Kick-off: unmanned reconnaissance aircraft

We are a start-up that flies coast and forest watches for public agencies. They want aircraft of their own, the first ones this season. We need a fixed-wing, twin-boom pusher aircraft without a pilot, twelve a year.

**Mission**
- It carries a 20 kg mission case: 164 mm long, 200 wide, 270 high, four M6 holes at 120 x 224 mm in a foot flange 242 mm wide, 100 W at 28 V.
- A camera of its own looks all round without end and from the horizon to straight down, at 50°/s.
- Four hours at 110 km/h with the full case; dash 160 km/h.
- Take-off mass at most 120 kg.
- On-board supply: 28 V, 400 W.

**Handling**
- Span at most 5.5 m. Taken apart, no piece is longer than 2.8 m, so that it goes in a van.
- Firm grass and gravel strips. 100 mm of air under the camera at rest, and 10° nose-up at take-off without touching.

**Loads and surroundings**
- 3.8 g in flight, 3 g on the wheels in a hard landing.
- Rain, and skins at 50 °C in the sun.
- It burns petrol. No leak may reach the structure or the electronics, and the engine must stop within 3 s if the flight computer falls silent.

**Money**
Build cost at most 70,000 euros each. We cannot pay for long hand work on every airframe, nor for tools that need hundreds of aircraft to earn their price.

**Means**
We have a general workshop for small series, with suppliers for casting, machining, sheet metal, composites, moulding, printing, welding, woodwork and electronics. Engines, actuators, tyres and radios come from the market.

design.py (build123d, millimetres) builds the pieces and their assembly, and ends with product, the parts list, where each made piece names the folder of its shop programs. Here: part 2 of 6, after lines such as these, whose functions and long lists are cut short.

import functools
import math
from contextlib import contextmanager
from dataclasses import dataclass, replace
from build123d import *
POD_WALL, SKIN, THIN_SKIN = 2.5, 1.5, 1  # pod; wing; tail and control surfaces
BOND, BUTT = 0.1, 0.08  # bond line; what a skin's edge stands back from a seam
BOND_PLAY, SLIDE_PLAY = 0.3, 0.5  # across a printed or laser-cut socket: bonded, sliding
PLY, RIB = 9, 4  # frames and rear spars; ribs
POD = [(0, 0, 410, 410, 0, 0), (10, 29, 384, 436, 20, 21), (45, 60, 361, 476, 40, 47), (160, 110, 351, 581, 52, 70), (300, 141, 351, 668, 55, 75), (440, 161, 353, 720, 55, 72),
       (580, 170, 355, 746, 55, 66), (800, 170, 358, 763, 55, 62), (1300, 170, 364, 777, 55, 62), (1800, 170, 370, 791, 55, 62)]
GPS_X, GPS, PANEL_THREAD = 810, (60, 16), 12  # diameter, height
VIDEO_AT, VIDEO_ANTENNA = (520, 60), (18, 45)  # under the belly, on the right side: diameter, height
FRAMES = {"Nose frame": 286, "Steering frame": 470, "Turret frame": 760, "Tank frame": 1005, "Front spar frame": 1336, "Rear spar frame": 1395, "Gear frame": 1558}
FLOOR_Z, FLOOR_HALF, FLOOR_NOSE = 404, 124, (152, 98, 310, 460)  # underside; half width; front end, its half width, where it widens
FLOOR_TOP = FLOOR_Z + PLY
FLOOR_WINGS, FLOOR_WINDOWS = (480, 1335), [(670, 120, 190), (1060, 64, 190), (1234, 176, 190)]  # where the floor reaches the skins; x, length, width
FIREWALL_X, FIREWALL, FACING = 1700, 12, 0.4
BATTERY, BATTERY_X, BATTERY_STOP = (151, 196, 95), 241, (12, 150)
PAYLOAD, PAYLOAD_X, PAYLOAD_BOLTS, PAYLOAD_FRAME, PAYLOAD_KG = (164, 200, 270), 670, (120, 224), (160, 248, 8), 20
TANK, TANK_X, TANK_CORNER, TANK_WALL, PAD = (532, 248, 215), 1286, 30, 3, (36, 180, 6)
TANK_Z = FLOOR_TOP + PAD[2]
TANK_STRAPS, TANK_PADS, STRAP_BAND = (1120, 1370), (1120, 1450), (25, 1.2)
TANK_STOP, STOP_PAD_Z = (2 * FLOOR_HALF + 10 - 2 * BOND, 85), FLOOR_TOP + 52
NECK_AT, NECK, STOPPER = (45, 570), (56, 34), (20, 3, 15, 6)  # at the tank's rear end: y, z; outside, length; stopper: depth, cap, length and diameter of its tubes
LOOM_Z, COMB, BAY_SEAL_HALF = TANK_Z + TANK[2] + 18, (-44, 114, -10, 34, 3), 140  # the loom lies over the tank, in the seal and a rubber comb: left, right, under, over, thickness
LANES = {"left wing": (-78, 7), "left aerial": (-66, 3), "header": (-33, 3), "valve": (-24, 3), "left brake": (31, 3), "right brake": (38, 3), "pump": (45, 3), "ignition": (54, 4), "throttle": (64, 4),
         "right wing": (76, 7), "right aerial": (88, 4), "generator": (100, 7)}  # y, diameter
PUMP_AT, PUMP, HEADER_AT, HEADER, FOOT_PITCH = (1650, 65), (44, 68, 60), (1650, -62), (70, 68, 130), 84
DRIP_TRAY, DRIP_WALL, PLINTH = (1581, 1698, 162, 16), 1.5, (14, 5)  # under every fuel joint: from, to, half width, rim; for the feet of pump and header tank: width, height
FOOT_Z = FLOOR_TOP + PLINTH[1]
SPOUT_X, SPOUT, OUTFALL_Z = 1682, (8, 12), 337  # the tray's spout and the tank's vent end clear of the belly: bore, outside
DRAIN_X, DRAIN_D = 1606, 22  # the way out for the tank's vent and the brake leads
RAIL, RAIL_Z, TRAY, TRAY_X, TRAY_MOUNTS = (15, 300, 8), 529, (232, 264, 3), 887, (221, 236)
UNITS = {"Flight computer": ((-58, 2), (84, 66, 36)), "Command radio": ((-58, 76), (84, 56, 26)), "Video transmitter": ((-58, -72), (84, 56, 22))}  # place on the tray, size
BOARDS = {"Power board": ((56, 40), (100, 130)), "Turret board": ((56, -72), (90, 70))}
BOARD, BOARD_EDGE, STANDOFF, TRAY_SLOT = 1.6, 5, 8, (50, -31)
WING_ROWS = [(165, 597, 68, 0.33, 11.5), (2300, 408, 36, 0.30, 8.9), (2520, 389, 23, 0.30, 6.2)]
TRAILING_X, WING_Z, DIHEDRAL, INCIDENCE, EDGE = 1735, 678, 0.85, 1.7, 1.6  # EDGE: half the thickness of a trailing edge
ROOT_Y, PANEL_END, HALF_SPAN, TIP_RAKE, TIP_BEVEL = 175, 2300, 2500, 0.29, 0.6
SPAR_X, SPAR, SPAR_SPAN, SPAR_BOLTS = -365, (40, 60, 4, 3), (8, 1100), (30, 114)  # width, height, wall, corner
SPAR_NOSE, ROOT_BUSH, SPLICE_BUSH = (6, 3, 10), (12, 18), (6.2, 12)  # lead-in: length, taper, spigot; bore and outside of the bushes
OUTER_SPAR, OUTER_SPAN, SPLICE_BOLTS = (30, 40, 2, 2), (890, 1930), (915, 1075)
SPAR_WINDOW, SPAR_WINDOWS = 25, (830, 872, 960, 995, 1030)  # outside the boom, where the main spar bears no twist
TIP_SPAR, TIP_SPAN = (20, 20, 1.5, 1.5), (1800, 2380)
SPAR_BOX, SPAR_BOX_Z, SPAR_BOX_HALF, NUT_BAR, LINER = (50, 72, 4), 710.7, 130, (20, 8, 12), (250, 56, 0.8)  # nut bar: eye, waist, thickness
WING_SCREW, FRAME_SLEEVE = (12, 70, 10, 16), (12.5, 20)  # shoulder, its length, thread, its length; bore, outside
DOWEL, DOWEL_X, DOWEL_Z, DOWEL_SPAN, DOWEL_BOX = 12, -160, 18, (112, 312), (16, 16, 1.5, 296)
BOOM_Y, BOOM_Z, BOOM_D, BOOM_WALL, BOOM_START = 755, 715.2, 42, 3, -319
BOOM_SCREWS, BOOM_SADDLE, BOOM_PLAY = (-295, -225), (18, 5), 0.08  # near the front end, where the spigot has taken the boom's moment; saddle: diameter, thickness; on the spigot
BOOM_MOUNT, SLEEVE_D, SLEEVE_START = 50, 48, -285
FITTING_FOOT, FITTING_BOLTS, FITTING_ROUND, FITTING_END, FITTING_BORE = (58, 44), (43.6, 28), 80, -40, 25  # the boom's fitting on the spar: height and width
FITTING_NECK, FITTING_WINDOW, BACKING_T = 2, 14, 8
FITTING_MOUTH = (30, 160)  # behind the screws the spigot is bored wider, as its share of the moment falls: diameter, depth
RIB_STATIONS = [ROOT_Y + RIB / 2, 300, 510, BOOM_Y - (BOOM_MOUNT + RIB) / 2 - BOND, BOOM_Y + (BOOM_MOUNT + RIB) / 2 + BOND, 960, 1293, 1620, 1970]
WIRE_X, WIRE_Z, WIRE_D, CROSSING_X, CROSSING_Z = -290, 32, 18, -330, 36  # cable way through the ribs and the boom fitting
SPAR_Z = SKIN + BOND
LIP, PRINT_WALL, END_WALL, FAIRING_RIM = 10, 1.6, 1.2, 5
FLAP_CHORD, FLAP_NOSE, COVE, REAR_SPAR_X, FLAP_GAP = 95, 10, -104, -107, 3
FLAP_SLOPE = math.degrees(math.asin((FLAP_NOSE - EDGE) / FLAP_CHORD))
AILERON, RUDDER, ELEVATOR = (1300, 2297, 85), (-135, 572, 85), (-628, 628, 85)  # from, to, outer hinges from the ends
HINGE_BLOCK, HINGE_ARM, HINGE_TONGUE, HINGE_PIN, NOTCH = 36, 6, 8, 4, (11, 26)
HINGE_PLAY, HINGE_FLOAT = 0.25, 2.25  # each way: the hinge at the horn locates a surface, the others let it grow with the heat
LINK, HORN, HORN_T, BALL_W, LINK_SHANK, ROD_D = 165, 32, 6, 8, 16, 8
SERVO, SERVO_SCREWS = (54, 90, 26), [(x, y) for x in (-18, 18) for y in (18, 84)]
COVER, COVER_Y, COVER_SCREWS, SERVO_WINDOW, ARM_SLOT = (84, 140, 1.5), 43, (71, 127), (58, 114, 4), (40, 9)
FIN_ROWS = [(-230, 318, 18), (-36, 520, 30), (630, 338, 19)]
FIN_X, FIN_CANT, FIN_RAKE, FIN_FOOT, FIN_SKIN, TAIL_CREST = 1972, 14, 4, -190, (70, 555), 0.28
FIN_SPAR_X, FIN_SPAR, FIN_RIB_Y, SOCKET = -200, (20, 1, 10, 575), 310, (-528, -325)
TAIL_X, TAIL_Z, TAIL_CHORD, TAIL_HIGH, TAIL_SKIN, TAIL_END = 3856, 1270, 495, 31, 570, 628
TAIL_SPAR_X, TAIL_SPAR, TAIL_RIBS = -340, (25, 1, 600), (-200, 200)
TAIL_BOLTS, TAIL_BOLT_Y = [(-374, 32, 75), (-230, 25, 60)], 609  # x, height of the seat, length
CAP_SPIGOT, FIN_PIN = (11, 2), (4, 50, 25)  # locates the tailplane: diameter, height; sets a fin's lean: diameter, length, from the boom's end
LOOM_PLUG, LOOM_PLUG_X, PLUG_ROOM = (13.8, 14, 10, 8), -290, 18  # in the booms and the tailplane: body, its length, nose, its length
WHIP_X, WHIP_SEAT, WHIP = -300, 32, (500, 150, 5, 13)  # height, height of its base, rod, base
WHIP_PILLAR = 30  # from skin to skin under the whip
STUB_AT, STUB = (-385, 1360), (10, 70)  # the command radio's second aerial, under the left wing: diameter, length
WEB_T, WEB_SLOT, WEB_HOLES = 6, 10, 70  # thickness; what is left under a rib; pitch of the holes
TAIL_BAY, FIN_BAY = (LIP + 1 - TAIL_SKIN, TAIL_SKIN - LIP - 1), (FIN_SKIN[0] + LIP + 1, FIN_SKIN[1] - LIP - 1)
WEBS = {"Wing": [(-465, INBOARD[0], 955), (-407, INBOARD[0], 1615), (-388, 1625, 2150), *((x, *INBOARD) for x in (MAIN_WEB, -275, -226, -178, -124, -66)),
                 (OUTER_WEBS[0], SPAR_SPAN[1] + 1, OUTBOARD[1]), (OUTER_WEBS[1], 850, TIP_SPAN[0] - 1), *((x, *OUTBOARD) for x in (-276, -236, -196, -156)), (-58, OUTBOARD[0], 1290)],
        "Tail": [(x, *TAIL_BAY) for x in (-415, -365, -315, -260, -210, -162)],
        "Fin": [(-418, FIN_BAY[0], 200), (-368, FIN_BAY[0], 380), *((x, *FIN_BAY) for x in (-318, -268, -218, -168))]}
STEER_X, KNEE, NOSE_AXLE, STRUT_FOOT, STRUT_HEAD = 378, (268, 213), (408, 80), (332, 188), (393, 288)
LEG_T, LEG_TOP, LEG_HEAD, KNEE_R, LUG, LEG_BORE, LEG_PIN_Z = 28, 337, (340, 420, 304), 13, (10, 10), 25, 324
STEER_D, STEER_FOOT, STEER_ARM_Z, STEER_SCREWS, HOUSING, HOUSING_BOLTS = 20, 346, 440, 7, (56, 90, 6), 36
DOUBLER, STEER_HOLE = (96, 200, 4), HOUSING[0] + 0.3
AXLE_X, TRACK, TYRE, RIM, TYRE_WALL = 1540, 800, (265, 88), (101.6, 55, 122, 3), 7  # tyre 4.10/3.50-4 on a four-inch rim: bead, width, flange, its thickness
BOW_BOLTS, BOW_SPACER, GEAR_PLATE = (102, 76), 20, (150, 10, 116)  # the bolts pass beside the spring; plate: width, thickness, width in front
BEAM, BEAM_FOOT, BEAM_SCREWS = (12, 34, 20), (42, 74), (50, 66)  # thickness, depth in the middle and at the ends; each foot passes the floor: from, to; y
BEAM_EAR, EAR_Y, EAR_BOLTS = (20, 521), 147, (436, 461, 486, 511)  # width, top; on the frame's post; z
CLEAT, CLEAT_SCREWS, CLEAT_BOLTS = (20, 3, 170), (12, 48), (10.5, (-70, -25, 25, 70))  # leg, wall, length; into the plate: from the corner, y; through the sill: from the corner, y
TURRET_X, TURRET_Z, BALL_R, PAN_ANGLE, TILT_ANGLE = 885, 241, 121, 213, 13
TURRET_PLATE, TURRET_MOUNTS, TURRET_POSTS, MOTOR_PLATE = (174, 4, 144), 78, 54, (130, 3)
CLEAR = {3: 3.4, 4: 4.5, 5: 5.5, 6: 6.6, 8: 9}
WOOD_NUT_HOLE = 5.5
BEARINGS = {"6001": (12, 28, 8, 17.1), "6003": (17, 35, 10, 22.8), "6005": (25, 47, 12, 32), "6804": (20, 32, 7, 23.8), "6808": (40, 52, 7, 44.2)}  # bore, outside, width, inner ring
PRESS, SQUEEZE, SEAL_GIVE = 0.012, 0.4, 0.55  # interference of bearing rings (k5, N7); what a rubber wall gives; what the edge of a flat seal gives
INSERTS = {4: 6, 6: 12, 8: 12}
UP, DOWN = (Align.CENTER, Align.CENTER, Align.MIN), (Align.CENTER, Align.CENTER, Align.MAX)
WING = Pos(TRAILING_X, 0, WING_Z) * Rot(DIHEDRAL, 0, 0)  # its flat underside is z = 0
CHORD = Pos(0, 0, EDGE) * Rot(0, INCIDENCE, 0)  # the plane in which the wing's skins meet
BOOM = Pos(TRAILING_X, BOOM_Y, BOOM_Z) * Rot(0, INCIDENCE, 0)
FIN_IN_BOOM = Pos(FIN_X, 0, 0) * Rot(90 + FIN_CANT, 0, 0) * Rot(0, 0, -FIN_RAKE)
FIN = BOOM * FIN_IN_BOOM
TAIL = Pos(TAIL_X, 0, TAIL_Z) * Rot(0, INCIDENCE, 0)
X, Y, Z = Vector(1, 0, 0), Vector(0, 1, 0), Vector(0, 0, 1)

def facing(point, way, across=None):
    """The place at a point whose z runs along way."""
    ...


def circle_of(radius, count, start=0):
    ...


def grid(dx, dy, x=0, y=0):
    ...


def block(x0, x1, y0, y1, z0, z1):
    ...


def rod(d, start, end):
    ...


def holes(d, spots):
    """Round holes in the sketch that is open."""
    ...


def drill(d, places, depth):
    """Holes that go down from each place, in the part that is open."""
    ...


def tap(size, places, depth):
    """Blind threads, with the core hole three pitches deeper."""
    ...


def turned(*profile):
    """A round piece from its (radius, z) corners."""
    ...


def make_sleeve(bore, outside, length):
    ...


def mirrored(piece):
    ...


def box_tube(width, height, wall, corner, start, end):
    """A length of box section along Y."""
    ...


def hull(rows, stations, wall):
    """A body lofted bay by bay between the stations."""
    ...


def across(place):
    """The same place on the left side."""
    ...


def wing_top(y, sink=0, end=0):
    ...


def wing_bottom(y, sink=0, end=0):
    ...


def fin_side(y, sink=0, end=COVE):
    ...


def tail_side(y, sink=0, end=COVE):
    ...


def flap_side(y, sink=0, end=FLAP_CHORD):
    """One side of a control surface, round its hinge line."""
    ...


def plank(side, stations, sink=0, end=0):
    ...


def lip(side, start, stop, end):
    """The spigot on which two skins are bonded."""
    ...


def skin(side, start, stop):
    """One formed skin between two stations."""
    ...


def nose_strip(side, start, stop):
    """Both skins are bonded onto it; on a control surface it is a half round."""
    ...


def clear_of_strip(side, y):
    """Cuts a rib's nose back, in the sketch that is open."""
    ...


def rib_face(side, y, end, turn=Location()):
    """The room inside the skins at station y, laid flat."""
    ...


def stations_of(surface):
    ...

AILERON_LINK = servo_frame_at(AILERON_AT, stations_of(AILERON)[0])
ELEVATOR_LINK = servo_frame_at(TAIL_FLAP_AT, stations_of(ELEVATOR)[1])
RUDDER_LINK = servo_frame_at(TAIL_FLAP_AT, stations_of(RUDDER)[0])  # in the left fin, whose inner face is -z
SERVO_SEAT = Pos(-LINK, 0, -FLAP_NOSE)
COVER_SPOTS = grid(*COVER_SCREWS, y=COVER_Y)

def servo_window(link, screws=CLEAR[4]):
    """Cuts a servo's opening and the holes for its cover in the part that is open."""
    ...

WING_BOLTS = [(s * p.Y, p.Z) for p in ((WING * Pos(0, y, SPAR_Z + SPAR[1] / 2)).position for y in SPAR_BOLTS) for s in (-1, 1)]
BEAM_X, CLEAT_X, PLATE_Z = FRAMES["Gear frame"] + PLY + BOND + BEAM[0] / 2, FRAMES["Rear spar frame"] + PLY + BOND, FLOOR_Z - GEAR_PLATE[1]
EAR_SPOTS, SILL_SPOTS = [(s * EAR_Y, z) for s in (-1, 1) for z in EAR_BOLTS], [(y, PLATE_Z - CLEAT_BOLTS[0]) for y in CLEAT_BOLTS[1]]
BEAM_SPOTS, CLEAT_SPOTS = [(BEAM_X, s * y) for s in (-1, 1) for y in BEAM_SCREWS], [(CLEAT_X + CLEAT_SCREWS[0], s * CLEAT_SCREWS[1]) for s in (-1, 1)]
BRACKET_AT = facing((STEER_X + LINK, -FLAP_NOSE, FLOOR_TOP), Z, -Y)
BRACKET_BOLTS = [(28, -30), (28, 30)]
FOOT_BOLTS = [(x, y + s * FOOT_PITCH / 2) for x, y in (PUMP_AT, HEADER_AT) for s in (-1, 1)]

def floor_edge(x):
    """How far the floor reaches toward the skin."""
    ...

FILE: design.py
def make_floor():
    """From the nose gear to the spar it is bonded to both skins, and is the pod's lower chord."""
    front, narrow, neck, full = FLOOR_NOSE
    start, stop = FLOOR_WINGS
    wing = [floor_edge(x) for x in (start, *(x for x in range(500, stop, 20) if x < 600 or x % 200 == 0), stop)]
    right = [(front, narrow), (neck, narrow), (full, FLOOR_HALF), (start, FLOOR_HALF), *wing, (stop, FLOOR_HALF), (FIREWALL_X - BOND, FLOOR_HALF)]
    with BuildPart() as floor:
        with BuildSketch():
            Polygon(*((x, -y) for x, y in right), *right[::-1], align=None)
            with Locations(*((x + PLY / 2, s * (FLOOR_HALF + 50)) for x in FRAMES.values() if start < x < stop for s in (-1, 1))):
                Rectangle(PLY + 2 * BOND_PLAY, 100, mode=Mode.SUBTRACT)
            with Locations(*((TANK_STRAPS[0], s * (FLOOR_HALF + PLY / 2)) for s in (-1, 1))):
                Rectangle(STRAP_BAND[0] + 3, PLY, mode=Mode.SUBTRACT)
            for x, length, width in FLOOR_WINDOWS:
                with Locations((x, 0)):
                    RectangleRounded(length, width, 20, mode=Mode.SUBTRACT)
            holes(STEER_HOLE, [(STEER_X, 0)])
            holes(CLEAR[5], [(STEER_X + x, y) for x, y in circle_of(HOUSING_BOLTS, 4, 45)] + [tuple((BRACKET_AT * Pos(x, y, 0)).position)[:2] for x, y in BRACKET_BOLTS])
            holes(MOTOR_PLATE[0] + 6, [(TURRET_X, 0)])
            holes(WOOD_NUT_HOLE, [(TURRET_X + x, y) for x, y in circle_of(TURRET_MOUNTS, 4, 45)] + FOOT_BOLTS)
            holes(DRAIN_D, [(DRAIN_X, 0), VIDEO_AT])
            holes(10, grid(*BOW_BOLTS, x=AXLE_X))
            holes(SPOUT[1] + 1, [(SPOUT_X, 0)])
            with Locations(*((BEAM_X, s * sum(BEAM_FOOT) / 2) for s in (-1, 1))):
                Rectangle(BEAM[0] + 1, BEAM_FOOT[1] - BEAM_FOOT[0] + 1, mode=Mode.SUBTRACT)
        extrude(amount=PLY / 2, both=True)
    return floor.part


def ply_strip(length, width):
    with BuildPart() as strip:
        with BuildSketch():
            Rectangle(length, width)
        extrude(amount=PLY / 2, both=True)
    return strip.part


def make_battery_stop():
    return ply_strip(*BATTERY_STOP)


def make_tank_stop():
    return ply_strip(*TANK_STOP)


def slit_holes(lanes, slit):
    """Cuts a hole for each cable, and a slit down from it, in the sketch that is open."""
    for y, d in lanes:
        with Locations((y, 0)):
            Circle(d / 2 + 0.3, mode=Mode.SUBTRACT)
            Rectangle(0.4 * d, slit, align=(Align.CENTER, Align.MAX), mode=Mode.SUBTRACT)


def make_loom_comb():
    """Each cable is pushed up into it through a slit."""
    left, right, under, over, t = COMB
    with BuildPart() as comb:
        with BuildSketch():
            Polygon((left, under), (right, under), (right, over), (left, over), align=None)
            slit_holes([lane for name, lane in LANES.items() if "wing" not in name and "aerial" not in name], -under)
        extrude(amount=t / 2, both=True)
    return comb.part


def make_bay_seal():
    """Closes the front spar frame round the tank and the loom, so that every fuel joint lies in a bay of its own."""
    with BuildPart() as seal:
        with BuildSketch():
            with Locations((0, FLOOR_TOP - LOOM_Z)):
                Rectangle(2 * BAY_SEAL_HALF, LOOM_Z + COMB[3] - FLOOR_TOP, align=(Align.CENTER, Align.MIN))
            with Locations((0, TANK_Z + TANK[2] / 2 - LOOM_Z)):
                RectangleRounded(TANK[1] - 2 * SEAL_GIVE, TANK[2] - 2 * SEAL_GIVE, TANK_CORNER - SEAL_GIVE, mode=Mode.SUBTRACT)
            for y, d in LANES.values():
                holes(d + 0.2, [(y, 0)])
        extrude(amount=COMB[4] / 2, both=True)
    return seal.part


def make_payload_frame():
    with BuildPart() as frame:
        with BuildSketch():
            RectangleRounded(*PAYLOAD_FRAME[:2], 8)
            RectangleRounded(PAYLOAD_FRAME[0] - 26, PAYLOAD_FRAME[1] - 44, 15, mode=Mode.SUBTRACT)
            holes(6, grid(*PAYLOAD_BOLTS))
        extrude(amount=PAYLOAD_FRAME[2] / 2, both=True)
    return frame.part


def make_spar_box():
    with BuildPart() as box:
        add(box_tube(*SPAR_BOX, 0, -SPAR_BOX_HALF, SPAR_BOX_HALF))
        drill(ROOT_BUSH[0], [facing((SPAR_BOX[0] / 2, y, z - SPAR_BOX_Z), X) for y, z in WING_BOLTS], SPAR_BOX[0])
    return box.part


def make_spar_box_liner():
    """A shim, picked to suit the box and the spars as extruded: it leaves them 0.3 of play, which the wing screws close."""
    with BuildPart() as liner:
        with BuildSketch():
            RectangleRounded(*LINER[:2], 4)
            holes(WING_SCREW[0] + 1, [(y, z - SPAR_BOX_Z) for y, z in WING_BOLTS])
        extrude(amount=LINER[2] / 2, both=True)
    return liner.part


def make_wing_nut_bar():
    eye, waist, t = NUT_BAR
    spots = [(y, z - SPAR_BOX_Z) for y, z in WING_BOLTS]
    with BuildPart() as bar:
        with BuildSketch():
            Rectangle(2 * max(spots)[0], waist)
            with Locations(*spots):
                Circle(eye / 2)
            holes(WING_SCREW[2], spots)
        extrude(amount=t / 2, both=True)
    return bar.part


def make_frame_sleeve():
    return make_sleeve(*FRAME_SLEEVE, PLY)


def make_dowel_box():
    return box_tube(*DOWEL_BOX[:3], 0, -DOWEL_BOX[3] / 2, DOWEL_BOX[3] / 2)


def make_gear_plate():
    (width, t, narrow), front, rear = GEAR_PLATE, CLEAT_X - AXLE_X, BOW_BOLTS[0] / 2 + 13
    right = [(front, narrow / 2), (-rear, width / 2), (rear, width / 2)]
    with BuildPart() as plate:
        with BuildSketch():
            Polygon(*((x, -y) for x, y in right), *right[::-1], align=None)
            with Locations((front + 42, 0)):
                RectangleRounded(52, 70, 15, mode=Mode.SUBTRACT)
            holes(8, grid(*BOW_BOLTS))
            holes(CLEAR[6], [(x - AXLE_X, y) for x, y in BEAM_SPOTS])
            holes(6, [(x - AXLE_X, y) for x, y in CLEAT_SPOTS])
            holes(DRAIN_D + 4, [(DRAIN_X - AXLE_X, 0)])
        extrude(amount=t / 2, both=True)
    return plate.part


BEAM_TAPS, BEAM_TAP = [facing((y, FLOOR_Z, 0), -Y) for _, y in BEAM_SPOTS], (6, 12)


def make_gear_beam():
    """It stands on the gear plate with two feet, and its ears are bolted and bonded to the posts of the gear frame."""
    (t, middle, end), (near, far), (width, top), sole = BEAM, BEAM_FOOT, BEAM_EAR, FLOOR_TOP + SLIDE_PLAY
    inner, outer = EAR_Y - width / 2, EAR_Y + width / 2
    right = [(near, sole), (near, FLOOR_Z), (far, FLOOR_Z), (far, sole), (outer, sole), (outer, top), (inner, top), (inner, sole + end), (far, sole + middle), (near, sole + middle), (0, sole + end)]
    with BuildPart() as beam:
        with BuildSketch() as outline:
            Polygon(*right, *((-y, z) for y, z in right[-2::-1]), align=None)
            fillet([v for v in outline.vertices() if abs(v.Y - sole - end) < 0.01], 12)
            fillet(outline.vertices().group_by(Axis.Y)[-1], 6)
            holes(CLEAR[5], EAR_SPOTS)
        extrude(amount=t / 2, both=True)
        tap(BEAM_TAP[0], BEAM_TAPS, BEAM_TAP[1])
    return beam.part


CLEAT_HOLES = [*((Pos(CLEAT_SCREWS[0], y, CLEAT[1]), CLEAR[6]) for _, y in CLEAT_SPOTS), *((facing((CLEAT[1], y, CLEAT_BOLTS[0]), X), CLEAR[4]) for y in CLEAT_BOLTS[1])]


def make_gear_cleat():
    leg, wall, length = CLEAT
    with BuildPart() as cleat:
        with BuildSketch(Plane.XZ):
            Polygon((0, 0), (leg, 0), (leg, wall), (wall, wall), (wall, leg), (0, leg), align=None)
        extrude(amount=length / 2, both=True)
        for place, d in CLEAT_HOLES:
            drill(d, [place], wall)
    return cleat.part


NECK_END = facing((TANK[0] / 2 + NECK[1], NECK_AT[0], NECK_AT[1] - TANK_Z), X, Y)
NECK_BORE = NECK[0] - 2 * TANK_WALL


def tank_body(wall):
    with BuildPart() as body:
        with Locations((0, 0, TANK[2] / 2)):
            Box(*(s - 2 * wall for s in TANK))
        fillet(body.edges(), TANK_CORNER - wall)
        with Locations(NECK_END * Pos(0, 0, -wall)):
            Cylinder(NECK[0] / 2 - wall, NECK[1] + TANK_WALL, align=DOWN)
    return body.part


def make_fuel_tank():
    with BuildPart() as tank:
        add(tank_body(0))
        add(tank_body(TANK_WALL), mode=Mode.SUBTRACT)
        drill(NECK_BORE, [NECK_END], 2 * TANK_WALL)
    return tank.part


def make_drip_tray():
    """It keeps petrol off the skin and the plywood: its screws stand on plinths and the leads in a chimney, so its spout is the only way out."""
    start, stop, half, rim = DRIP_TRAY
    with BuildPart() as tray:
        with BuildSketch(Plane.XY.offset(FLOOR_TOP)):
            with Locations(((start + stop) / 2, 0)):
                RectangleRounded(stop - start, 2 * half, 6)
        extrude(amount=rim)
        with BuildSketch(Plane.XY.offset(FLOOR_TOP + DRIP_WALL)):
            with Locations(((start + stop) / 2, 0)):
                RectangleRounded(stop - start - 2 * DRIP_WALL, 2 * (half - DRIP_WALL), 6 - DRIP_WALL)
            holes(DRAIN_D + 2 * DRIP_WALL, [(DRAIN_X, 0)])
        extrude(amount=rim, mode=Mode.SUBTRACT)
        for (x, y), (length, _, _) in ((PUMP_AT, PUMP), (HEADER_AT, HEADER)):
            with Locations(*((x, y + s * FOOT_PITCH / 2, FLOOR_TOP) for s in (-1, 1))):
                Box(length, *PLINTH, align=UP)
        add(rod(SPOUT[1], (SPOUT_X, 0, OUTFALL_Z), (SPOUT_X, 0, FLOOR_TOP)))
        drill(SPOUT[0], [Pos(SPOUT_X, 0, FLOOR_TOP + DRIP_WALL)], FLOOR_TOP)
        drill(DRAIN_D, [Pos(DRAIN_X, 0, FLOOR_TOP + rim)], rim)
        drill(CLEAR[4], [Pos(x, y, FOOT_Z) for x, y in FOOT_BOLTS], PLINTH[1])
    return tray.part


def make_tank_pad():
    with BuildPart() as pad:
        with BuildSketch():
            RectangleRounded(*PAD[:2], 8)
        extrude(amount=PAD[2] / 2, both=True)
    return pad.part


def make_tray_rail():
    with BuildPart() as rail:
        with BuildSketch():
            Rectangle(*RAIL[:2])
            holes(4, [(0, -TRAY_MOUNTS[1] / 2), (0, TRAY_MOUNTS[1] / 2)])
        extrude(amount=RAIL[2] / 2, both=True)
    return rail.part


def unit_screws(size):
    return grid(size[0] + 10, size[1] - 14)


def board_screws(size):
    return grid(size[0] - 2 * BOARD_EDGE, size[1] - 2 * BOARD_EDGE)


def make_avionics_tray():
    with BuildPart() as tray:
        with BuildSketch():
            RectangleRounded(*TRAY[:2], 6)
            holes(CLEAR[4], grid(*TRAY_MOUNTS))
            holes(3, [(at[0] + x, at[1] + y) for at, size in UNITS.values() for x, y in unit_screws(size)])
            holes(3, [(at[0] + x, at[1] + y) for at, size in BOARDS.values() for x, y in board_screws(size)])
            with Locations(TRAY_SLOT):
                SlotOverall(34, 11, mode=Mode.SUBTRACT)
            for at, size in BOARDS.values():
                with Locations(at):
                    RectangleRounded(size[0] - 30, size[1] - 30, 10, mode=Mode.SUBTRACT)
        extrude(amount=TRAY[2] / 2, both=True)
    return tray.part


def bare_board(name):
    size = BOARDS[name][1]
    with BuildPart() as board:
        with BuildSketch():
            Rectangle(*size)
            holes(3.2, board_screws(size))
        extrude(amount=BOARD)
    return board.part


def make_power_board():
    return bare_board("Power board")


def make_turret_board():
    return bare_board("Turret board")


# ---------------------------------------------------------------- wing

IN_CHORD = CHORD.inverse()
BOOM_IN_WING = WING.inverse() * BOOM
MOUNT_FRONT = SPAR_X + SPAR[0] / 2 + BOND
SPAR_AT = Pos(SPAR_X, 0, SPAR_Z + SPAR[1] / 2)
FITTING_SEAT = WING.inverse() * facing(((WING * SPAR_AT).position.X + SPAR[0] / 2, BOOM_Y, (WING * SPAR_AT * Pos(0, BOOM_Y, 0)).position.Z), -X, Z)  # on the spar's rear face, z into the spar
FITTING_AT = BOOM_IN_WING * facing((BOOM_START - FITTING_NECK, 0, 0), X, Z)
FITTING_SPOTS = grid(*FITTING_BOLTS)


def aileron_cutout():
    with BuildSketch() as cutout:
        with Locations((COVE + 100, AILERON[0] - FLAP_GAP + 600)):
            RectangleRounded(200, 1200, 3)
    return cutout.sketch


def boom_opening():
    """In the upper skin, a little wider than the mount."""
    with BuildSketch() as slot:
        with Locations((MOUNT_FRONT + 196.5, BOOM_Y)):
            RectangleRounded(400, BOOM_MOUNT + 2, 3)
    return slot.sketch


@functools.cache
def make_upper_wing_skin_right():
    with BuildPart() as upper:
        add(skin(wing_top, ROOT_Y, PANEL_END))
        with BuildSketch(Plane.XY.offset(-5)):
            add(aileron_cutout())
            add(boom_opening())
        extrude(amount=100, mode=Mode.SUBTRACT)
    return upper.part


@functools.cache
def make_lower_wing_skin_right():
    with BuildPart() as lower:
        add(skin(wing_bottom, ROOT_Y, PANEL_END))
        with BuildSketch(Plane.XY.offset(5)):
            add(aileron_cutout())
        extrude(amount=-50, mode=Mode.SUBTRACT)
        servo_window(IN_CHORD * AILERON_LINK)
    return lower.part


def make_upper_wing_skin_left():
    return mirrored(make_upper_wing_skin_right())


STUB_SEAT = Pos(*STUB_AT, 0) * Rot(180, 0, 0)


def make_lower_wing_skin_left():
    with BuildPart() as lower:
        add(mirrored(make_lower_wing_skin_right()))
        drill(PANEL_THREAD + 0.2, [across(IN_CHORD * STUB_SEAT) * Pos(0, 0, 1)], 4)
    return lower.part


WING_NOSE = (ROOT_Y + RIB + 3, PANEL_END - LIP - 6)


@functools.cache
def make_wing_nose_strip_right():
    return nose_strip(wing_top, *WING_NOSE)


def make_wing_nose_strip_left():
    return mirrored(make_wing_nose_strip_right())


def height_at(line, x):
    a, b = next((a, b) for a, b in zip(line, line[1:]) if b[0] >= x)
    return a[1] + (b[1] - a[1]) * (x - a[0]) / (b[0] - a[0])


def wing_height(x, y):
    """How high the room inside the wing is, over its underside."""
    return height_at([(p.X, p.Z) for p in ((CHORD * Pos(u, 0, v)).position for u, v in wing_top(y, SKIN + BOND, -5))], x)


def web_room(part, x, y):
    """From skin to skin."""
    if part == "Wing":
        return SPAR_Z, wing_height(x, y)
    half = height_at({"Tail": tail_side, "Fin": fin_side}[part](y, THIN_SKIN + BOND), x)
    return -half, half


def web_foot(part, x, y):
    """The height at which a web and a rib are halved into each other."""
    low, high = web_room(part, x, y)
    return low + min(WEB_SLOT, (high - low) / 2)


def make_web(part, number):
    """The ribs drop into its slots; its edges are sanded to their line"""
    x, start, stop = WEBS[part][number - 1]
    ribs = [y for y in {"Wing": RIB_STATIONS, "Tail": TAIL_RIBS, "Fin": [FIN_RIB_Y]}[part] if start < y < stop and (x < COVE or y < BOOM_Y)]
    room = [(y, *web_room(part, x, y)) for y in (start, *ribs, stop)]
    servo = {"Wing": AILERON_LINK, "Tail": ELEVATOR_LINK}.get(part)
    bays = [(servo.position.Y + COVER_Y, COVER[1] + 4, SERVO[2] + 6)] if servo and abs(x + FLAP_CHORD + LINK) < COVER[0] / 2 + WEB_T else []
    bays += [(y, 20, SPLICE_Z + 10) for y in SPLICE_BOLTS if part == "Wing" and 0 < x - OUTER_X < OUTER_SPAR[0]]
    bays = [bay for bay in bays if start < bay[0] < stop]
    with BuildPart() as web:
        with BuildSketch():
            Polygon(*((y, low) for y, low, _ in room), *((y, high) for y, _, high in room[::-1]), align=None)
            for y in ribs:
                with Locations((y, web_foot(part, x, y))):
                    Rectangle(RIB + 2 * BOND, 100, align=(Align.CENTER, Align.MIN), mode=Mode.SUBTRACT)
            for y, width, height in bays:
                with Locations((y, web_room(part, x, y)[0])):
                    RectangleRounded(width, 2 * height, 6, mode=Mode.SUBTRACT)
            for y in (y for y in range(STUB_AT[1] % WEB_HOLES - 10 * WEB_HOLES, PANEL_END, WEB_HOLES) if start + 35 < y < stop - 35):
                low, high = web_room(part, x, y)
                if high - low > 34 and all(abs(y - r) > 35 for r in ribs) and all(abs(y - b) > width / 2 + 30 for b, width, _ in bays):
                    holes(round(high - low - 20), [(y, (low + high) / 2)])
        extrude(amount=WEB_T / 2, both=True)
    return web.part


def web_notches(part, y):
    """Cuts a notch for each web that crosses the rib at y, in the sketch that is open."""
    for x, start, stop in WEBS[part]:
        if start < y < stop:
            with Locations((x, web_foot(part, x, y) + BOND)):
                Rectangle(WEB_T + 2 * BOND, 2 * WEB_SLOT, align=(Align.CENTER, Align.MAX), mode=Mode.SUBTRACT)


OUTER_X = SPAR_X + (SPAR[0] + OUTER_SPAR[0]) / 2 + 0.1
TIP_X = OUTER_X + (OUTER_SPAR[0] + TIP_SPAR[0]) / 2 + BOND
SPLICE_Z = OUTER_SPAR[1] / 2


def make_wing_rib(number):
    """Notched from below, to drop over the spars and the webs."""
    y = RIB_STATIONS[number - 1]
    outboard = y > BOOM_Y + BOOM_MOUNT
    nose = wing_top(y)[0][0]
    spars = [(SPAR_X, SPAR)] * (y < SPAR_SPAN[1]) + [(OUTER_X, OUTER_SPAR)] * (OUTER_SPAN[0] < y < OUTER_SPAN[1]) + [(TIP_X, TIP_SPAR)] * (y > TIP_SPAN[0])
    with BuildPart() as rib:
        with BuildSketch():
            add(rib_face(wing_top, y + RIB / 2, -25, CHORD))
            if outboard:
                with Locations((REAR_SPAR_X - PLY - BOND + 100, 0)):
                    Rectangle(200, 200, mode=Mode.SUBTRACT)
            for x, (width, height, _, _) in spars:
                with Locations((x, 0)):
                    Rectangle(width + 2 * BOND, 2 * (SPAR_Z + height + BOND), mode=Mode.SUBTRACT)
            web_notches("Wing", y)
            if y > WING_NOSE[0]:
                clear_of_strip(wing_top, y)
            if y < AILERON[0]:
                holes(WIRE_D, [(CROSSING_X, CROSSING_Z) if abs(y - BOOM_Y) < BOOM_MOUNT else (WIRE_X, min(WIRE_Z, wing_height(WIRE_X, y) / 2))])
            if y < DOWEL_SPAN[1]:
                holes(DOWEL + BOND_PLAY, [(DOWEL_X, DOWEL_Z)])
            for x in [*((-256, -216) if outboard else (-250, -202)), *[-436] * (nose < -520)]:
                holes(min(round(wing_height(x, y) - 22), 26 if outboard else 34 if x > SPAR_X else 46), [(x, wing_height(x, y) / 2)])
        extrude(amount=RIB / 2, both=True)
    return rib.part


ROOT_BUSHES = [facing((SPAR[0] / 2, y, 0), X) for y in SPAR_BOLTS]
SPLICE_BUSHES = [facing((SPAR[0] / 2, y, SPLICE_Z - SPAR[1] / 2), X) for y in SPLICE_BOLTS]
FITTING_HOLES = [SPAR_AT.inverse() * FITTING_SEAT * Pos(x, y, SPAR[0]) for x, y in FITTING_SPOTS]
SPAR_WINDOW_AT = [facing((SPAR[0] / 2, y, 0), X) for y in SPAR_WINDOWS]


def make_main_spar():
    with BuildPart() as spar:
        add(box_tube(*SPAR, *SPAR_SPAN))
        drill(ROOT_BUSH[1], ROOT_BUSHES, SPAR[0])
        drill(SPLICE_BUSH[1], SPLICE_BUSHES, SPAR[0])
        drill(6.2, FITTING_HOLES, SPAR[0])
        drill(SPAR_WINDOW, SPAR_WINDOW_AT, SPAR[0])
    return spar.part


def make_spar_nose():
    """Leads the spar into its box."""
    (width, height, wall, corner), (length, taper, spigot) = SPAR, SPAR_NOSE
    with BuildPart() as nose:
        with BuildSketch():
            RectangleRounded(width - BOND_PLAY, height - BOND_PLAY, corner)
        with BuildSketch(Plane.XY.offset(length)):
            RectangleRounded(width - 2 * taper, height - 2 * taper, corner)
        loft()
        Box(width - 2 * wall - BOND_PLAY, height - 2 * wall - BOND_PLAY, spigot, align=DOWN)
        Box(width - 2 * wall - 5, height - 2 * wall - 5, 4 * spigot, mode=Mode.SUBTRACT)
    return nose.part

def make_outer_spar():
    with BuildPart() as spar:
        add(box_tube(*OUTER_SPAR, *OUTER_SPAN))
        drill(SPLICE_BUSH[1], [facing((OUTER_SPAR[0] / 2, y, 0), X) for y in SPLICE_BOLTS], OUTER_SPAR[0])
    return spar.part


def make_tip_spar():
    return box_tube(*TIP_SPAR, *TIP_SPAN)


def crush_tube(section, bush):
    """A bush through both walls of a spar, round a bolt."""
    bore, r, length = bush[0] / 2, bush[1] / 2 - 0.03, section[0]
    return turned((bore, 0), (r - 0.3, 0), (r, 0.3), (r, length - 0.3), (r - 0.3, length), (bore, length))


def make_root_spacer():
    return crush_tube(SPAR, ROOT_BUSH)


def make_main_spar_spacer():
    return crush_tube(SPAR, SPLICE_BUSH)


def make_outer_spar_spacer():
    return crush_tube(OUTER_SPAR, SPLICE_BUSH)


def rear_spar(corners, hinges):
    """The web that closes a cove, with a mortise for each hinge arm."""
    with BuildPart() as spar:
        with BuildSketch():
            Polygon(*corners, align=None)
            with Locations(*hinges):
                Rectangle(HINGE_ARM + 4 * BOND, HINGE_TONGUE + 2 * BOND, mode=Mode.SUBTRACT)
        extrude(amount=PLY / 2, both=True)
    return spar.part


def make_wing_rear_spar():
    start, stop = RIB_STATIONS[4] + RIB / 2 + BOND, PANEL_END - BOND
    return rear_spar([(start, SPAR_Z), (stop, SPAR_Z), *((y, wing_height(REAR_SPAR_X, y)) for y in (stop, start))], [(y, FLAP_NOSE) for y in stations_of(AILERON)])


BAY_RIB_Y = AILERON[0] - FLAP_GAP - RIB / 2 - 1


def make_aileron_bay_rib():
    with BuildPart() as rib:
        with BuildSketch():
            Polygon((REAR_SPAR_X + BOND, SPAR_Z), (-25, SPAR_Z), *((x, wing_height(x, BAY_RIB_Y + RIB / 2)) for x in (-25, REAR_SPAR_X + BOND)), align=None)
        extrude(amount=RIB / 2, both=True)
    return rib.part


def make_wing_dowel():
    r, length = DOWEL / 2, DOWEL_SPAN[1] - DOWEL_SPAN[0]
    return turned((0, 0), (r - 1.5, 0), (r, 3), (r, length - 1), (r - 1, length), (0, length))


FITTING_FOOT_AT = FITTING_AT.inverse() * FITTING_SEAT
FITTING_LENGTH = FITTING_END - BOOM_START + FITTING_NECK
FITTING_TAPS = [FITTING_FOOT_AT * Pos(x, y, 0) for x, y in FITTING_SPOTS]
FITTING_CROSS_TAPS = [facing((BOOM_D / 2 - BOOM_WALL, 0, x - BOOM_START + FITTING_NECK), X) for x in BOOM_SCREWS]
FITTING_WINDOW_AT = facing((0, FITTING_FOOT[1] / 2, CROSSING_X - BOOM_START + FITTING_NECK - 1), Y)


def boom_fitting_blank():
    r, foot, back = BOOM_D / 2 - BOOM_WALL - BOOM_PLAY / 2, FITTING_ROUND / 2, -26
    return turned((0, back), (foot, back), (foot, 0), (r + FITTING_NECK, 0), (r, FITTING_NECK), (r, FITTING_LENGTH - 4), (r - 1.5, FITTING_LENGTH), (0, FITTING_LENGTH))


def make_boom_fitting():
    """Its foot is bolted through the main spar and the boom slides over its spigot, so that the tail's moment goes straight into the spar."""
    with BuildPart() as fitting:
        add(boom_fitting_blank())
        with BuildPart(mode=Mode.INTERSECT):
            with Locations(FITTING_FOOT_AT):
                Box(*FITTING_FOOT, 2 * FITTING_LENGTH, align=DOWN)
        drill(FITTING_BORE, [Pos(0, 0, FITTING_LENGTH)], 2 * FITTING_LENGTH)
        r, floor = FITTING_MOUTH[0] / 2, FITTING_LENGTH - FITTING_MOUTH[1]
        add(turned((0, floor - 0.6 * r), (r, floor), (r, FITTING_LENGTH), (0, FITTING_LENGTH)), mode=Mode.SUBTRACT)
        drill(FITTING_WINDOW, [FITTING_WINDOW_AT], FITTING_FOOT[1])
        drill(6, FITTING_CROSS_TAPS, FITTING_BORE / 2)
        tap(6, FITTING_TAPS, 14)
    return fitting.part


def make_backing_plate():
    with BuildPart() as plate:
        with BuildSketch():
            RectangleRounded(*FITTING_FOOT, 5)
            holes(6.2, FITTING_SPOTS)
            holes(24, [(0, 0)])
        extrude(amount=BACKING_T / 2, both=True)
    return plate.part


@functools.cache
def make_boom_mount_right():
    """A hollow fairing that closes the wing's top over the boom; it carries no load, and the saddles of the boom's screws pass through it."""
    stations = (BOOM_Y - BOOM_MOUNT, BOOM_Y + BOOM_MOUNT)
    with BuildPart() as room:
        add(plank(wing_top, stations, PRINT_WALL, -60).moved(CHORD))
        add(block(SPAR_X, -190, BOOM_Y - BOOM_MOUNT, BOOM_Y + BOOM_MOUNT, -1, 20))
        add(block(SPAR_X, -190, BOOM_Y - BOOM_MOUNT / 2 + PRINT_WALL, BOOM_Y + BOOM_MOUNT / 2 - PRINT_WALL, -1, 100), mode=Mode.INTERSECT)
    with BuildPart() as mount:
        add(plank(wing_top, stations).moved(CHORD))
        with BuildSketch(Plane.XY.offset(SPAR_Z)):
            with Locations((MOUNT_FRONT + 200, BOOM_Y)):
                Rectangle(400, BOOM_MOUNT)
        extrude(amount=100, mode=Mode.INTERSECT)
        add(room.part, mode=Mode.SUBTRACT)
        add(rod(SLEEVE_D, (SLEEVE_START, 0, 0), (0, 0, 0)).moved(BOOM_IN_WING))
        add(rod(BOOM_D + SLIDE_PLAY, (BOOM_START, 0, 0), (20, 0, 0)).moved(BOOM_IN_WING), mode=Mode.SUBTRACT)
        add(rod(WIRE_D, (CROSSING_X, stations[0], CROSSING_Z), (CROSSING_X, stations[1], CROSSING_Z)), mode=Mode.SUBTRACT)
        drill(BOOM_SADDLE[0] + SLIDE_PLAY, [BOOM_IN_WING * Pos(x, 0, BOOM_D) for x in BOOM_SCREWS], BOOM_D)
    return mount.part


def make_boom_mount_left():
    return mirrored(make_boom_mount_right())


@functools.cache
def make_wing_tip_right():
    """Raked outward and bevelled from above, with a socket for the tip spar."""
    bevel = Plane((0, HALF_SPAN, 0), z_dir=(-TIP_RAKE, 1, TIP_BEVEL))
    end, half = WING_ROWS[-1][0], (TIP_SPAR[0] + BOND_PLAY) / 2
    pillar = block(TIP_X - half - 2, TIP_X + half + 2, PANEL_END, TIP_SPAN[1] + 3, -20, 80).moved(IN_CHORD)
    with BuildPart() as tip:
        add(plank(wing_top, (PANEL_END, end)))
        split(bisect_by=bevel, keep=Keep.BOTTOM)
        room = plank(wing_top, (PANEL_END + PRINT_WALL, end), END_WALL, -30).split(bevel.offset(-END_WALL), Keep.BOTTOM)
        add(room - pillar, mode=Mode.SUBTRACT)
        add(lip(wing_top, PANEL_END - LIP, PANEL_END, REAR_SPAR_X - PLY - 2))
        add(block(TIP_X - half, TIP_X + half, TIP_SPAN[0], TIP_SPAN[1] + 1, SPAR_Z - 1.5 * BOND, SPAR_Z + TIP_SPAR[1] + 1.5 * BOND).moved(IN_CHORD), mode=Mode.SUBTRACT)
        drill(18, [facing((x, PANEL_END + 5, 12), Y) for x in (-345, -265, -220)], 8)
    return tip.part


def make_wing_tip_left():
    return mirrored(make_wing_tip_right())


@functools.cache
def make_root_fairing_right():
    """A hollow stub that carries the wing's section on to the side of the pod."""
    spar = lambda grow, low, high: block(SPAR_X - SPAR[0] / 2 - grow, SPAR_X + SPAR[0] / 2 + grow, 90, 210, low, high).moved(WING)
    with BuildPart() as fairing:
        add(plank(wing_top, (110, ROOT_Y - 0.3), 0, -3).moved(WING * CHORD))
        add(plank(wing_top, (100, 200), FAIRING_RIM, -60).moved(WING * CHORD) - spar(FAIRING_RIM, -10, 100), mode=Mode.SUBTRACT)
        add(spar(1, SPAR_Z - 0.4, SPAR_Z + SPAR[1] + 0.6), mode=Mode.SUBTRACT)
        add(hull(POD, (1100, 1300, 1500, 1760), -BOND), mode=Mode.SUBTRACT)
    return fairing.part


def make_root_fairing_left():
    return mirrored(make_root_fairing_right())


# ---------------------------------------------------------------- control surfaces and their linkages

def notches(surface):
    middle = (surface[0] + surface[1]) / 2
    with BuildSketch() as slots:
        with Locations(*((0, y - middle) for y in stations_of(surface))):
            SlotOverall(2 * NOTCH[1], NOTCH[0])
    return slots.sketch


def flap_skin(surface):
    """The same skin serves both sides."""
    half = (surface[1] - surface[0]) / 2
    with BuildPart() as flap:
        add(skin(flap_side, -half, half))
        with BuildSketch(Plane.XY.offset(-1)):
            add(notches(surface))
        extrude(amount=20, mode=Mode.SUBTRACT)
    return flap.part


def make_aileron_skin():
    return flap_skin(AILERON)


def make_rudder_skin():
    return flap_skin(RUDDER)


def make_elevator_skin():
    return flap_skin(ELEVATOR)


def flap_bays(surface):
    """From end rib to hinge block, and from block to block."""
    ends = [surface[0] + RIB, *(y + s * HINGE_BLOCK / 2 for y in stations_of(surface) for s in (-1, 1)), surface[1] - RIB]
    return [(a + SLIDE_PLAY, b - SLIDE_PLAY) for a, b in zip(ends[::2], ends[1::2])]


FLAP_STRIPS = {"Short nose strip": flap_bays(AILERON)[0], "Aileron nose strip": flap_bays(AILERON)[1], "Rudder nose strip": flap_bays(RUDDER)[1], "Elevator nose strip": flap_bays(ELEVATOR)[1]}


def make_flap_nose_strip(name):
    return nose_strip(flap_side, *FLAP_STRIPS[name])


def make_end_rib():
    with BuildPart() as rib:
        with BuildSketch():
            add(rib_face(flap_side, 0, 70))
        extrude(amount=RIB / 2, both=True)
    return rib.part


def hinge_block(horn):
    with BuildPart() as hinge:
        add(plank(flap_side, (-HINGE_BLOCK / 2, HINGE_BLOCK / 2), THIN_SKIN + BOND, 60))
        if horn:
            with BuildSketch(Plane(Rot(0, -FLAP_SLOPE, 0) * Rot(90, 0, 0))):
                Polygon((0, -6), (-5.9, -HORN + 1), (5, -HORN - 3), (20, -6), align=None)
                with Locations((0, -HORN)):
                    Circle(6)
                holes(4.2, [(0, -HORN)])
            extrude(amount=HORN_T / 2, both=True)
        with BuildSketch(Plane.XZ):
            Circle(6.5)
            Polygon((0, 6.5), (-12, 14), (-12, -14), (0, -6.5), align=None)
        extrude(amount=HINGE_ARM / 2 + (HINGE_PLAY if horn else HINGE_FLOAT), both=True, mode=Mode.SUBTRACT)
        add(rod(HINGE_PIN + BOND_PLAY, (0, -HINGE_BLOCK, 0), (0, HINGE_BLOCK, 0)), mode=Mode.SUBTRACT)
        with BuildPart(mode=Mode.SUBTRACT):
            add(plank(flap_side, (-HINGE_BLOCK, HINGE_BLOCK), THIN_SKIN + BOND + PRINT_WALL, 60 - PRINT_WALL))
            add(block(24 if horn else 10, 60, -HINGE_BLOCK, HINGE_BLOCK, -20, 20), mode=Mode.INTERSECT)
    return hinge.part


def make_hinge_block():
    return hinge_block(False)


def make_horn_block():
    return hinge_block(True)


def make_hinge_arm():
    spar = REAR_SPAR_X + FLAP_CHORD
    with BuildPart() as arm:
        with BuildSketch():
            Circle(6)
            Rectangle(PLY - spar + 3, HINGE_TONGUE, align=(Align.MAX, Align.CENTER))
            with Locations((spar + BOND, 0)):
                Rectangle(1.5, HINGE_TONGUE + 3, align=(Align.MIN, Align.CENTER))
            holes(HINGE_PIN + 0.1, [(0, 0)])
        extrude(amount=HINGE_ARM / 2, both=True)
    return arm.part


def servo_pattern():
    """Cuts what a servo needs in the sketch that is open: the slot for its arm and four holes."""
    RectangleRounded(*ARM_SLOT, 3, mode=Mode.SUBTRACT)
    holes(CLEAR[4], SERVO_SCREWS)


def make_servo_cover():
    with BuildPart() as cover:
        with BuildSketch():
            with Locations((0, COVER_Y)):
                RectangleRounded(*COVER[:2], 7)
            servo_pattern()
            holes(CLEAR[4], COVER_SPOTS)
        extrude(amount=COVER[2] / 2, both=True)
    return cover.part


def make_servo_frame():
    with BuildPart() as frame:
        with BuildSketch():
            with Locations((0, COVER_Y)):
                RectangleRounded(*COVER[:2], 7)
                RectangleRounded(*SERVO_WINDOW, mode=Mode.SUBTRACT)
            holes(4, COVER_SPOTS)
        extrude(amount=2, both=True)
    return frame.part


ROD_ENDS = [Pos(0, 0, LINK / 2 - LINK_SHANK), facing((0, 0, LINK_SHANK - LINK / 2), -Z)]


def make_pushrod():
    with BuildPart() as pushrod:
        Cylinder(ROD_D / 2, LINK - 2 * LINK_SHANK)
        tap(4, ROD_ENDS, 12)
    return pushrod.part


# ---------------------------------------------------------------- booms and tail

BOOM_END = FIN_X + SOCKET[1]
FIN_PIN_AT = facing((BOOM_END - FIN_PIN[2], 0, 0), Y)


def make_boom():
    """The tube comes cut and drilled; a glass ply inside keeps the carbon off the aluminium spigot."""
    with BuildPart() as boom:
        with BuildSketch(Plane.YZ.offset(BOOM_START)):
            Circle(BOOM_D / 2)
            Circle(BOOM_D / 2 - BOOM_WALL, mode=Mode.SUBTRACT)
        extrude(amount=BOOM_END - BOOM_START)
        drill(CLEAR[6], [Pos(x, 0, BOOM_D) for x in BOOM_SCREWS], BOOM_D)
        drill(FIN_PIN[0], [FIN_PIN_AT * Pos(0, 0, BOOM_D)], 2 * BOOM_D)
    return boom.part


def make_fin_skin_left():
    with BuildPart() as fin:
        add(skin(fin_side, *FIN_SKIN))
    return fin.part


def make_fin_skin_right():
    return mirrored(make_fin_skin_left())


FIN_NOSE = (FIN_BAY[0] + 5, FIN_BAY[1])


def make_fin_nose_strip():
    return nose_strip(fin_side, *FIN_NOSE)


def make_fin_rib():
    with BuildPart() as rib:
        with BuildSketch():
            add(rib_face(fin_side, FIN_RIB_Y + RIB / 2, REAR_SPAR_X - PLY - BOND))
            holes(FIN_SPAR[0] + BOND_PLAY, [(FIN_SPAR_X, 0)])
            holes(24, [(x, 0) for x in (-243, -293, -343)])
            clear_of_strip(fin_side, FIN_RIB_Y)
            web_notches("Fin", FIN_RIB_Y)
        extrude(amount=RIB / 2, both=True)
    return rib.part


def tail_web(start, stop, surface):
    half = tail_side(0, THIN_SKIN + BOND, REAR_SPAR_X)[-1][1]
    return rear_spar([(start, -half), (stop, -half), (stop, half), (start, half)], [(y, 0) for y in stations_of(surface) if start < y < stop])


def make_fin_rear_spar():
    return tail_web(FIN_SKIN[0] + BOND, FIN_SKIN[1] - BOND, RUDDER)


def make_fin_spar():
    return make_sleeve(FIN_SPAR[0] - 2 * FIN_SPAR[1], FIN_SPAR[0], FIN_SPAR[3] - FIN_SPAR[2])


BOOM_IN_FIN = FIN_IN_BOOM.inverse() * Pos(FIN_X, 0, 0)
RUDDER_BAY = block(REAR_SPAR_X, 10, RUDDER[0] - FLAP_GAP, RUDDER[1] + FLAP_GAP, -50, 50)
WEB_X = REAR_SPAR_X - PLY
KEEL_WEBS, KEEL_WEBS_TOP = (-385, -292, -246, -158), -76  # they stiffen the ventral fin's sides


@functools.cache
def make_fin_root_left():
    """The ventral fin, solid at its heel, with the socket for the boom and the bay for the rudder's servo."""
    foot = Plane(Rot(0, 0, FIN_RAKE) * facing((0, FIN_FOOT, 0), Y))
    bottom, kink, top = FIN_ROWS[0][0], FIN_ROWS[1][0], FIN_SKIN[0]
    hinge, seat = stations_of(RUDDER)[0], RUDDER_LINK * SERVO_SEAT
    pin = OVER * across(FIN_IN_BOOM.inverse() * FIN_PIN_AT) * Pos(0, 0, 50)
    with BuildPart() as room:
        add(plank(fin_side, (bottom, kink, top - 3), PRINT_WALL, -FLAP_CHORD))
        split(bisect_by=foot.offset(PRINT_WALL), keep=Keep.TOP)
        add(block(WEB_X, 10, RUDDER[0] - FLAP_GAP - PRINT_WALL, top, -50, 50), mode=Mode.SUBTRACT)
        add(rod(FIN_SPAR[0] + 6, (FIN_SPAR_X, FIN_SPAR[2] - 3, 0), (FIN_SPAR_X, top, 0)), mode=Mode.SUBTRACT)
        add([block(x - 1.2, x + 1.2, -300, top, -50, 50) for x in (FIN_SPAR_X, SOCKET[1] - 12)], mode=Mode.SUBTRACT)
        add([block(x - PRINT_WALL / 2, x + PRINT_WALL / 2, -300, KEEL_WEBS_TOP, -50, 50) for x in KEEL_WEBS], mode=Mode.SUBTRACT)
        drill(11, [seat * Pos(x, y, 9) for x, y in COVER_SPOTS], 12)
        drill(FIN_PIN[0] + 6, [pin], 100)
    with BuildPart() as root:
        add(plank(fin_side, (bottom, kink, top)))
        split(bisect_by=foot, keep=Keep.TOP)
        add([room.part, RUDDER_BAY], mode=Mode.SUBTRACT)
        add([lip(fin_side, top, top + LIP, WEB_X - BOND), rod(SLEEVE_D, (SOCKET[0], 0, 0), (SOCKET[1] + 3, 0, 0)).moved(BOOM_IN_FIN)])
        add([rod(BOOM_D + BOND_PLAY, (SOCKET[0] - 20, 0, 0), (SOCKET[1], 0, 0)).moved(BOOM_IN_FIN), rod(30, (SOCKET[1] - 1, 0, 0), (SOCKET[1] + 5, 0, 0)).moved(BOOM_IN_FIN),
             rod(FIN_SPAR[0] + BOND_PLAY, (FIN_SPAR_X, FIN_SPAR[2], 0), (FIN_SPAR_X, top + 1, 0)), rod(16, (FIN_SPAR_X, -40, 0), (FIN_SPAR_X, top, 0)),
             *(rod(22, (x, top - 5, 0), (x, top + 1, 0)) for x in (-400, -305, -160)), *(rod(18, (x - 5, -100, 0), (x + 5, -100, 0)) for x in (FIN_SPAR_X, SOCKET[1] - 12)),
             block(WEB_X - 5, REAR_SPAR_X + 1, hinge - HINGE_ARM / 2 - BOND, hinge + HINGE_ARM / 2 + BOND, -HINGE_TONGUE / 2 - BOND, HINGE_TONGUE / 2 + BOND),
             block(-COVER[0] / 2 - 0.5, COVER[0] / 2 + 0.5, -COVER[1] / 2 - 0.5, COVER[1] / 2 + 0.5, -5, 0).moved(seat * Pos(0, COVER_Y, 0))], mode=Mode.SUBTRACT)
        servo_window(RUDDER_LINK, 5)
        drill(FIN_PIN[0] + BOND_PLAY, [pin], 100)
    return root.part


def make_fin_root_right():
    return mirrored(make_fin_root_left())


TAIL_IN_FIN = FIN.inverse() * TAIL


def tail_underside(x):
    return -height_at(tail_side(0), x)


def cap_inserts():
    return [Pos(x, TAIL_BOLT_Y, tail_underside(x) + CAP_SPIGOT[1]) for x, _, _ in TAIL_BOLTS]


TAIL_PLUG_AT = Pos(LOOM_PLUG_X, TAIL_BOLT_Y, tail_underside(LOOM_PLUG_X) - 1)
BOOM_PLUG_AT = facing((FITTING_END + 2, 0, 0), X)


@functools.cache
def make_fin_cap_right():
    """The top of the fin, shaped to the tailplane's underside; each insert lies flush in a spigot on which the tailplane is clamped."""
    start = FIN_SKIN[1]
    top = FIN_ROWS[-1][0] + 10
    tailplane = lambda grow: [block(-600, 50, 500, 700, -FLAP_NOSE - 5 - grow, 100).moved(TAIL_IN_FIN), plank(tail_side, (500, 700), -grow).moved(TAIL_IN_FIN)]
    with BuildPart() as room:
        add(plank(fin_side, (start - 1, top), THIN_SKIN + BOND + END_WALL, WEB_X - PRINT_WALL))
        add(tailplane(2.5), mode=Mode.SUBTRACT)
        add([block(-500, 0, start - 2, top, -1.2, 1.2), rod(FIN_SPAR[0] + 6, (FIN_SPAR_X, start - 2, 0), (FIN_SPAR_X, top, 0))], mode=Mode.SUBTRACT)
        drill(15, [TAIL_IN_FIN * p * Pos(0, 0, 5) for p in cap_inserts()], INSERTS[6] + 10)
    with BuildPart() as cap:
        add(plank(fin_side, (start, top)))
        add([RUDDER_BAY, *tailplane(0)], mode=Mode.SUBTRACT)
        add(room.part, mode=Mode.SUBTRACT)
        add(lip(fin_side, start - LIP, start, WEB_X - BOND))
        add(rod(FIN_SPAR[0] + BOND_PLAY, (FIN_SPAR_X, start - 1, 0), (FIN_SPAR_X, FIN_SPAR[3] + 0.5, 0)), mode=Mode.SUBTRACT)
        with Locations(*(TAIL_IN_FIN * p for p in cap_inserts())):
            Cylinder(CAP_SPIGOT[0] / 2, 2 * CAP_SPIGOT[1], align=DOWN)
        drill(LOOM_PLUG[0] + BOND_PLAY, [TAIL_IN_FIN * TAIL_PLUG_AT * Pos(0, 0, 4)], 26)
        drill(7, [TAIL_IN_FIN * p * Pos(0, 0, 4) for p in cap_inserts()], INSERTS[6] + 6)
    return cap.part


def make_fin_cap_left():
    return mirrored(make_fin_cap_right())


def make_upper_tail_skin():
    with BuildPart() as upper:
        add(skin(tail_side, -TAIL_SKIN, TAIL_SKIN))
    return upper.part


def tail_bottom(y, sink=0, end=COVE):
    return [(x, -z) for x, z in tail_side(y, sink, end)]


def make_lower_tail_skin():
    with BuildPart() as lower:
        add(skin(tail_bottom, -TAIL_SKIN, TAIL_SKIN))
        servo_window(ELEVATOR_LINK)
    return lower.part


def make_tail_nose_strip():
    return nose_strip(tail_side, *TAIL_BAY)


def make_tail_rib():
    with BuildPart() as rib:
        with BuildSketch():
            add(rib_face(tail_side, 0, WEB_X - BOND))
            holes(TAIL_SPAR[0] + BOND_PLAY, [(TAIL_SPAR_X, 0)])
            holes(32, [(-390, 0), (-288, 0)])
            holes(22, [(-235, 0)])
            web_notches("Tail", TAIL_RIBS[0])
            clear_of_strip(tail_side, TAIL_RIBS[0])
        extrude(amount=RIB / 2, both=True)
    return rib.part


def make_tail_spar():
    return make_sleeve(TAIL_SPAR[0] - 2 * TAIL_SPAR[1], TAIL_SPAR[0], 2 * TAIL_SPAR[2])


def make_tail_rear_spar():
    return tail_web(BOND - TAIL_SKIN, TAIL_SKIN - BOND, ELEVATOR)


WHIP_AT = Pos(WHIP_X, TAIL_BOLT_Y, WHIP_SEAT) * Rot(0, -INCIDENCE, 0)


def tail_end(whip):
    with BuildPart() as room:
        add(plank(tail_side, (TAIL_SKIN + PRINT_WALL, TAIL_END - END_WALL), END_WALL, WEB_X))
        add(rod(TAIL_SPAR[0] + 6, (TAIL_SPAR_X, TAIL_SKIN, 0), (TAIL_SPAR_X, TAIL_END, 0)), mode=Mode.SUBTRACT)
        drill(15, [Pos(x, TAIL_BOLT_Y, 50) for x, _, _ in TAIL_BOLTS], 100)
        if whip:
            drill(WHIP_PILLAR, [Pos((WHIP_X + LOOM_PLUG_X) / 2, TAIL_BOLT_Y, 50)], 100)
    with BuildPart() as end:
        add(plank(tail_side, (TAIL_SKIN, TAIL_END), 0, REAR_SPAR_X))
        add(room.part, mode=Mode.SUBTRACT)
        add(lip(tail_side, TAIL_SKIN - LIP, TAIL_SKIN, WEB_X - BOND))
        add([rod(14, (x, TAIL_BOLT_Y, 0), (x, TAIL_BOLT_Y, seat)) for x, seat, _ in TAIL_BOLTS])
        drill(CLEAR[6], [Pos(x, TAIL_BOLT_Y, 50) for x, _, _ in TAIL_BOLTS], 100)
        add(rod(TAIL_SPAR[0] + BOND_PLAY, (TAIL_SPAR_X, TAIL_SKIN - 1, 0), (TAIL_SPAR_X, TAIL_SPAR[2] + 0.5, 0)), mode=Mode.SUBTRACT)
        drill(PLUG_ROOM, [TAIL_PLUG_AT * Pos(0, 0, 13)], 16)
        drill(CAP_SPIGOT[0] + SLIDE_PLAY, cap_inserts(), 10)
        drill(24, [facing((x, TAIL_SKIN + 5, 0), Y) for x in (-420, -295, -190)], 8)
        if whip:
            with Locations(WHIP_AT):
                Cylinder(11, INSERTS[8] + 1, align=DOWN)
            drill(9, [WHIP_AT], WHIP_SEAT)
            drill(PLUG_ROOM, [Pos(LOOM_PLUG_X, TAIL_BOLT_Y, WHIP_SEAT - INSERTS[8] - 6)], 2 * WHIP_SEAT)
    return end.part


def make_tail_end_right():
    return tail_end(True)


def make_tail_end_left():
    return mirrored(tail_end(False))


# ---------------------------------------------------------------- landing gear

def seat_of(size):
    """The radius of a bearing's seat."""
    return (BEARINGS[size][1] - PRESS) / 2


def journal_of(size):
    return (BEARINGS[size][0] + PRESS) / 2


def arm_between(a, ra, b, rb):
    """Adds two round ends and what lies between them to the sketch that is open."""
    along = math.atan2(b[1] - a[1], b[0] - a[0])
    spread = math.acos((ra - rb) / math.dist(a, b))
    rim = lambda c, r, s: (c[0] + r * math.cos(along + s * spread), c[1] + r * math.sin(along + s * spread))
    Polygon(rim(a, ra, -1), rim(b, rb, -1), rim(b, rb, 1), rim(a, ra, 1), align=None)
    for centre, r in ((a, ra), (b, rb)):
        with Locations(centre):
            Circle(r)


LEG_BORE_AT = facing((STEER_X, LEG_TOP, 0), Y)


def nose_leg_side(lug):
    """A head on the steering shaft, an arm to the knee and, in the middle, a lug for the strut."""
    front, rear, under = LEG_HEAD
    with BuildSketch() as side:
        arm_between(KNEE, KNEE_R, (front + 12, LEG_TOP - 17), 17)
        Polygon((front + 12, under), (rear, under), (rear, LEG_TOP), (front + 12, LEG_TOP), align=None)
        fillet([v for v in side.vertices() if abs(v.X - rear) < 0.01], 8)
        fillet([v for v in side.vertices() if abs(v.Y - under) < 0.01 and v.X < STEER_X], 6.5)
        if lug:
            arm_between(STRUT_HEAD, LUG[0], (STRUT_HEAD[0], under + 6), LUG[0])
            fillet([v for v in side.vertices() if abs(v.Y - under) < 0.01 and abs(abs(v.X - STRUT_HEAD[0]) - LUG[0]) < 0.01], 5.5)
    return side.sketch


def make_nose_leg():
    with BuildPart() as leg:
        extrude(nose_leg_side(False), amount=LEG_T / 2, both=True)
        extrude(nose_leg_side(True), amount=LUG[1] / 2, both=True)
        for spot, d in ((KNEE, 14), (STRUT_HEAD, 6), ((STEER_X, LEG_PIN_Z), 6.2)):
            drill(d, [Pos(*spot, LEG_T)], 2 * LEG_T)
        drill(STEER_D, [LEG_BORE_AT], LEG_BORE + 1)
    return leg.part
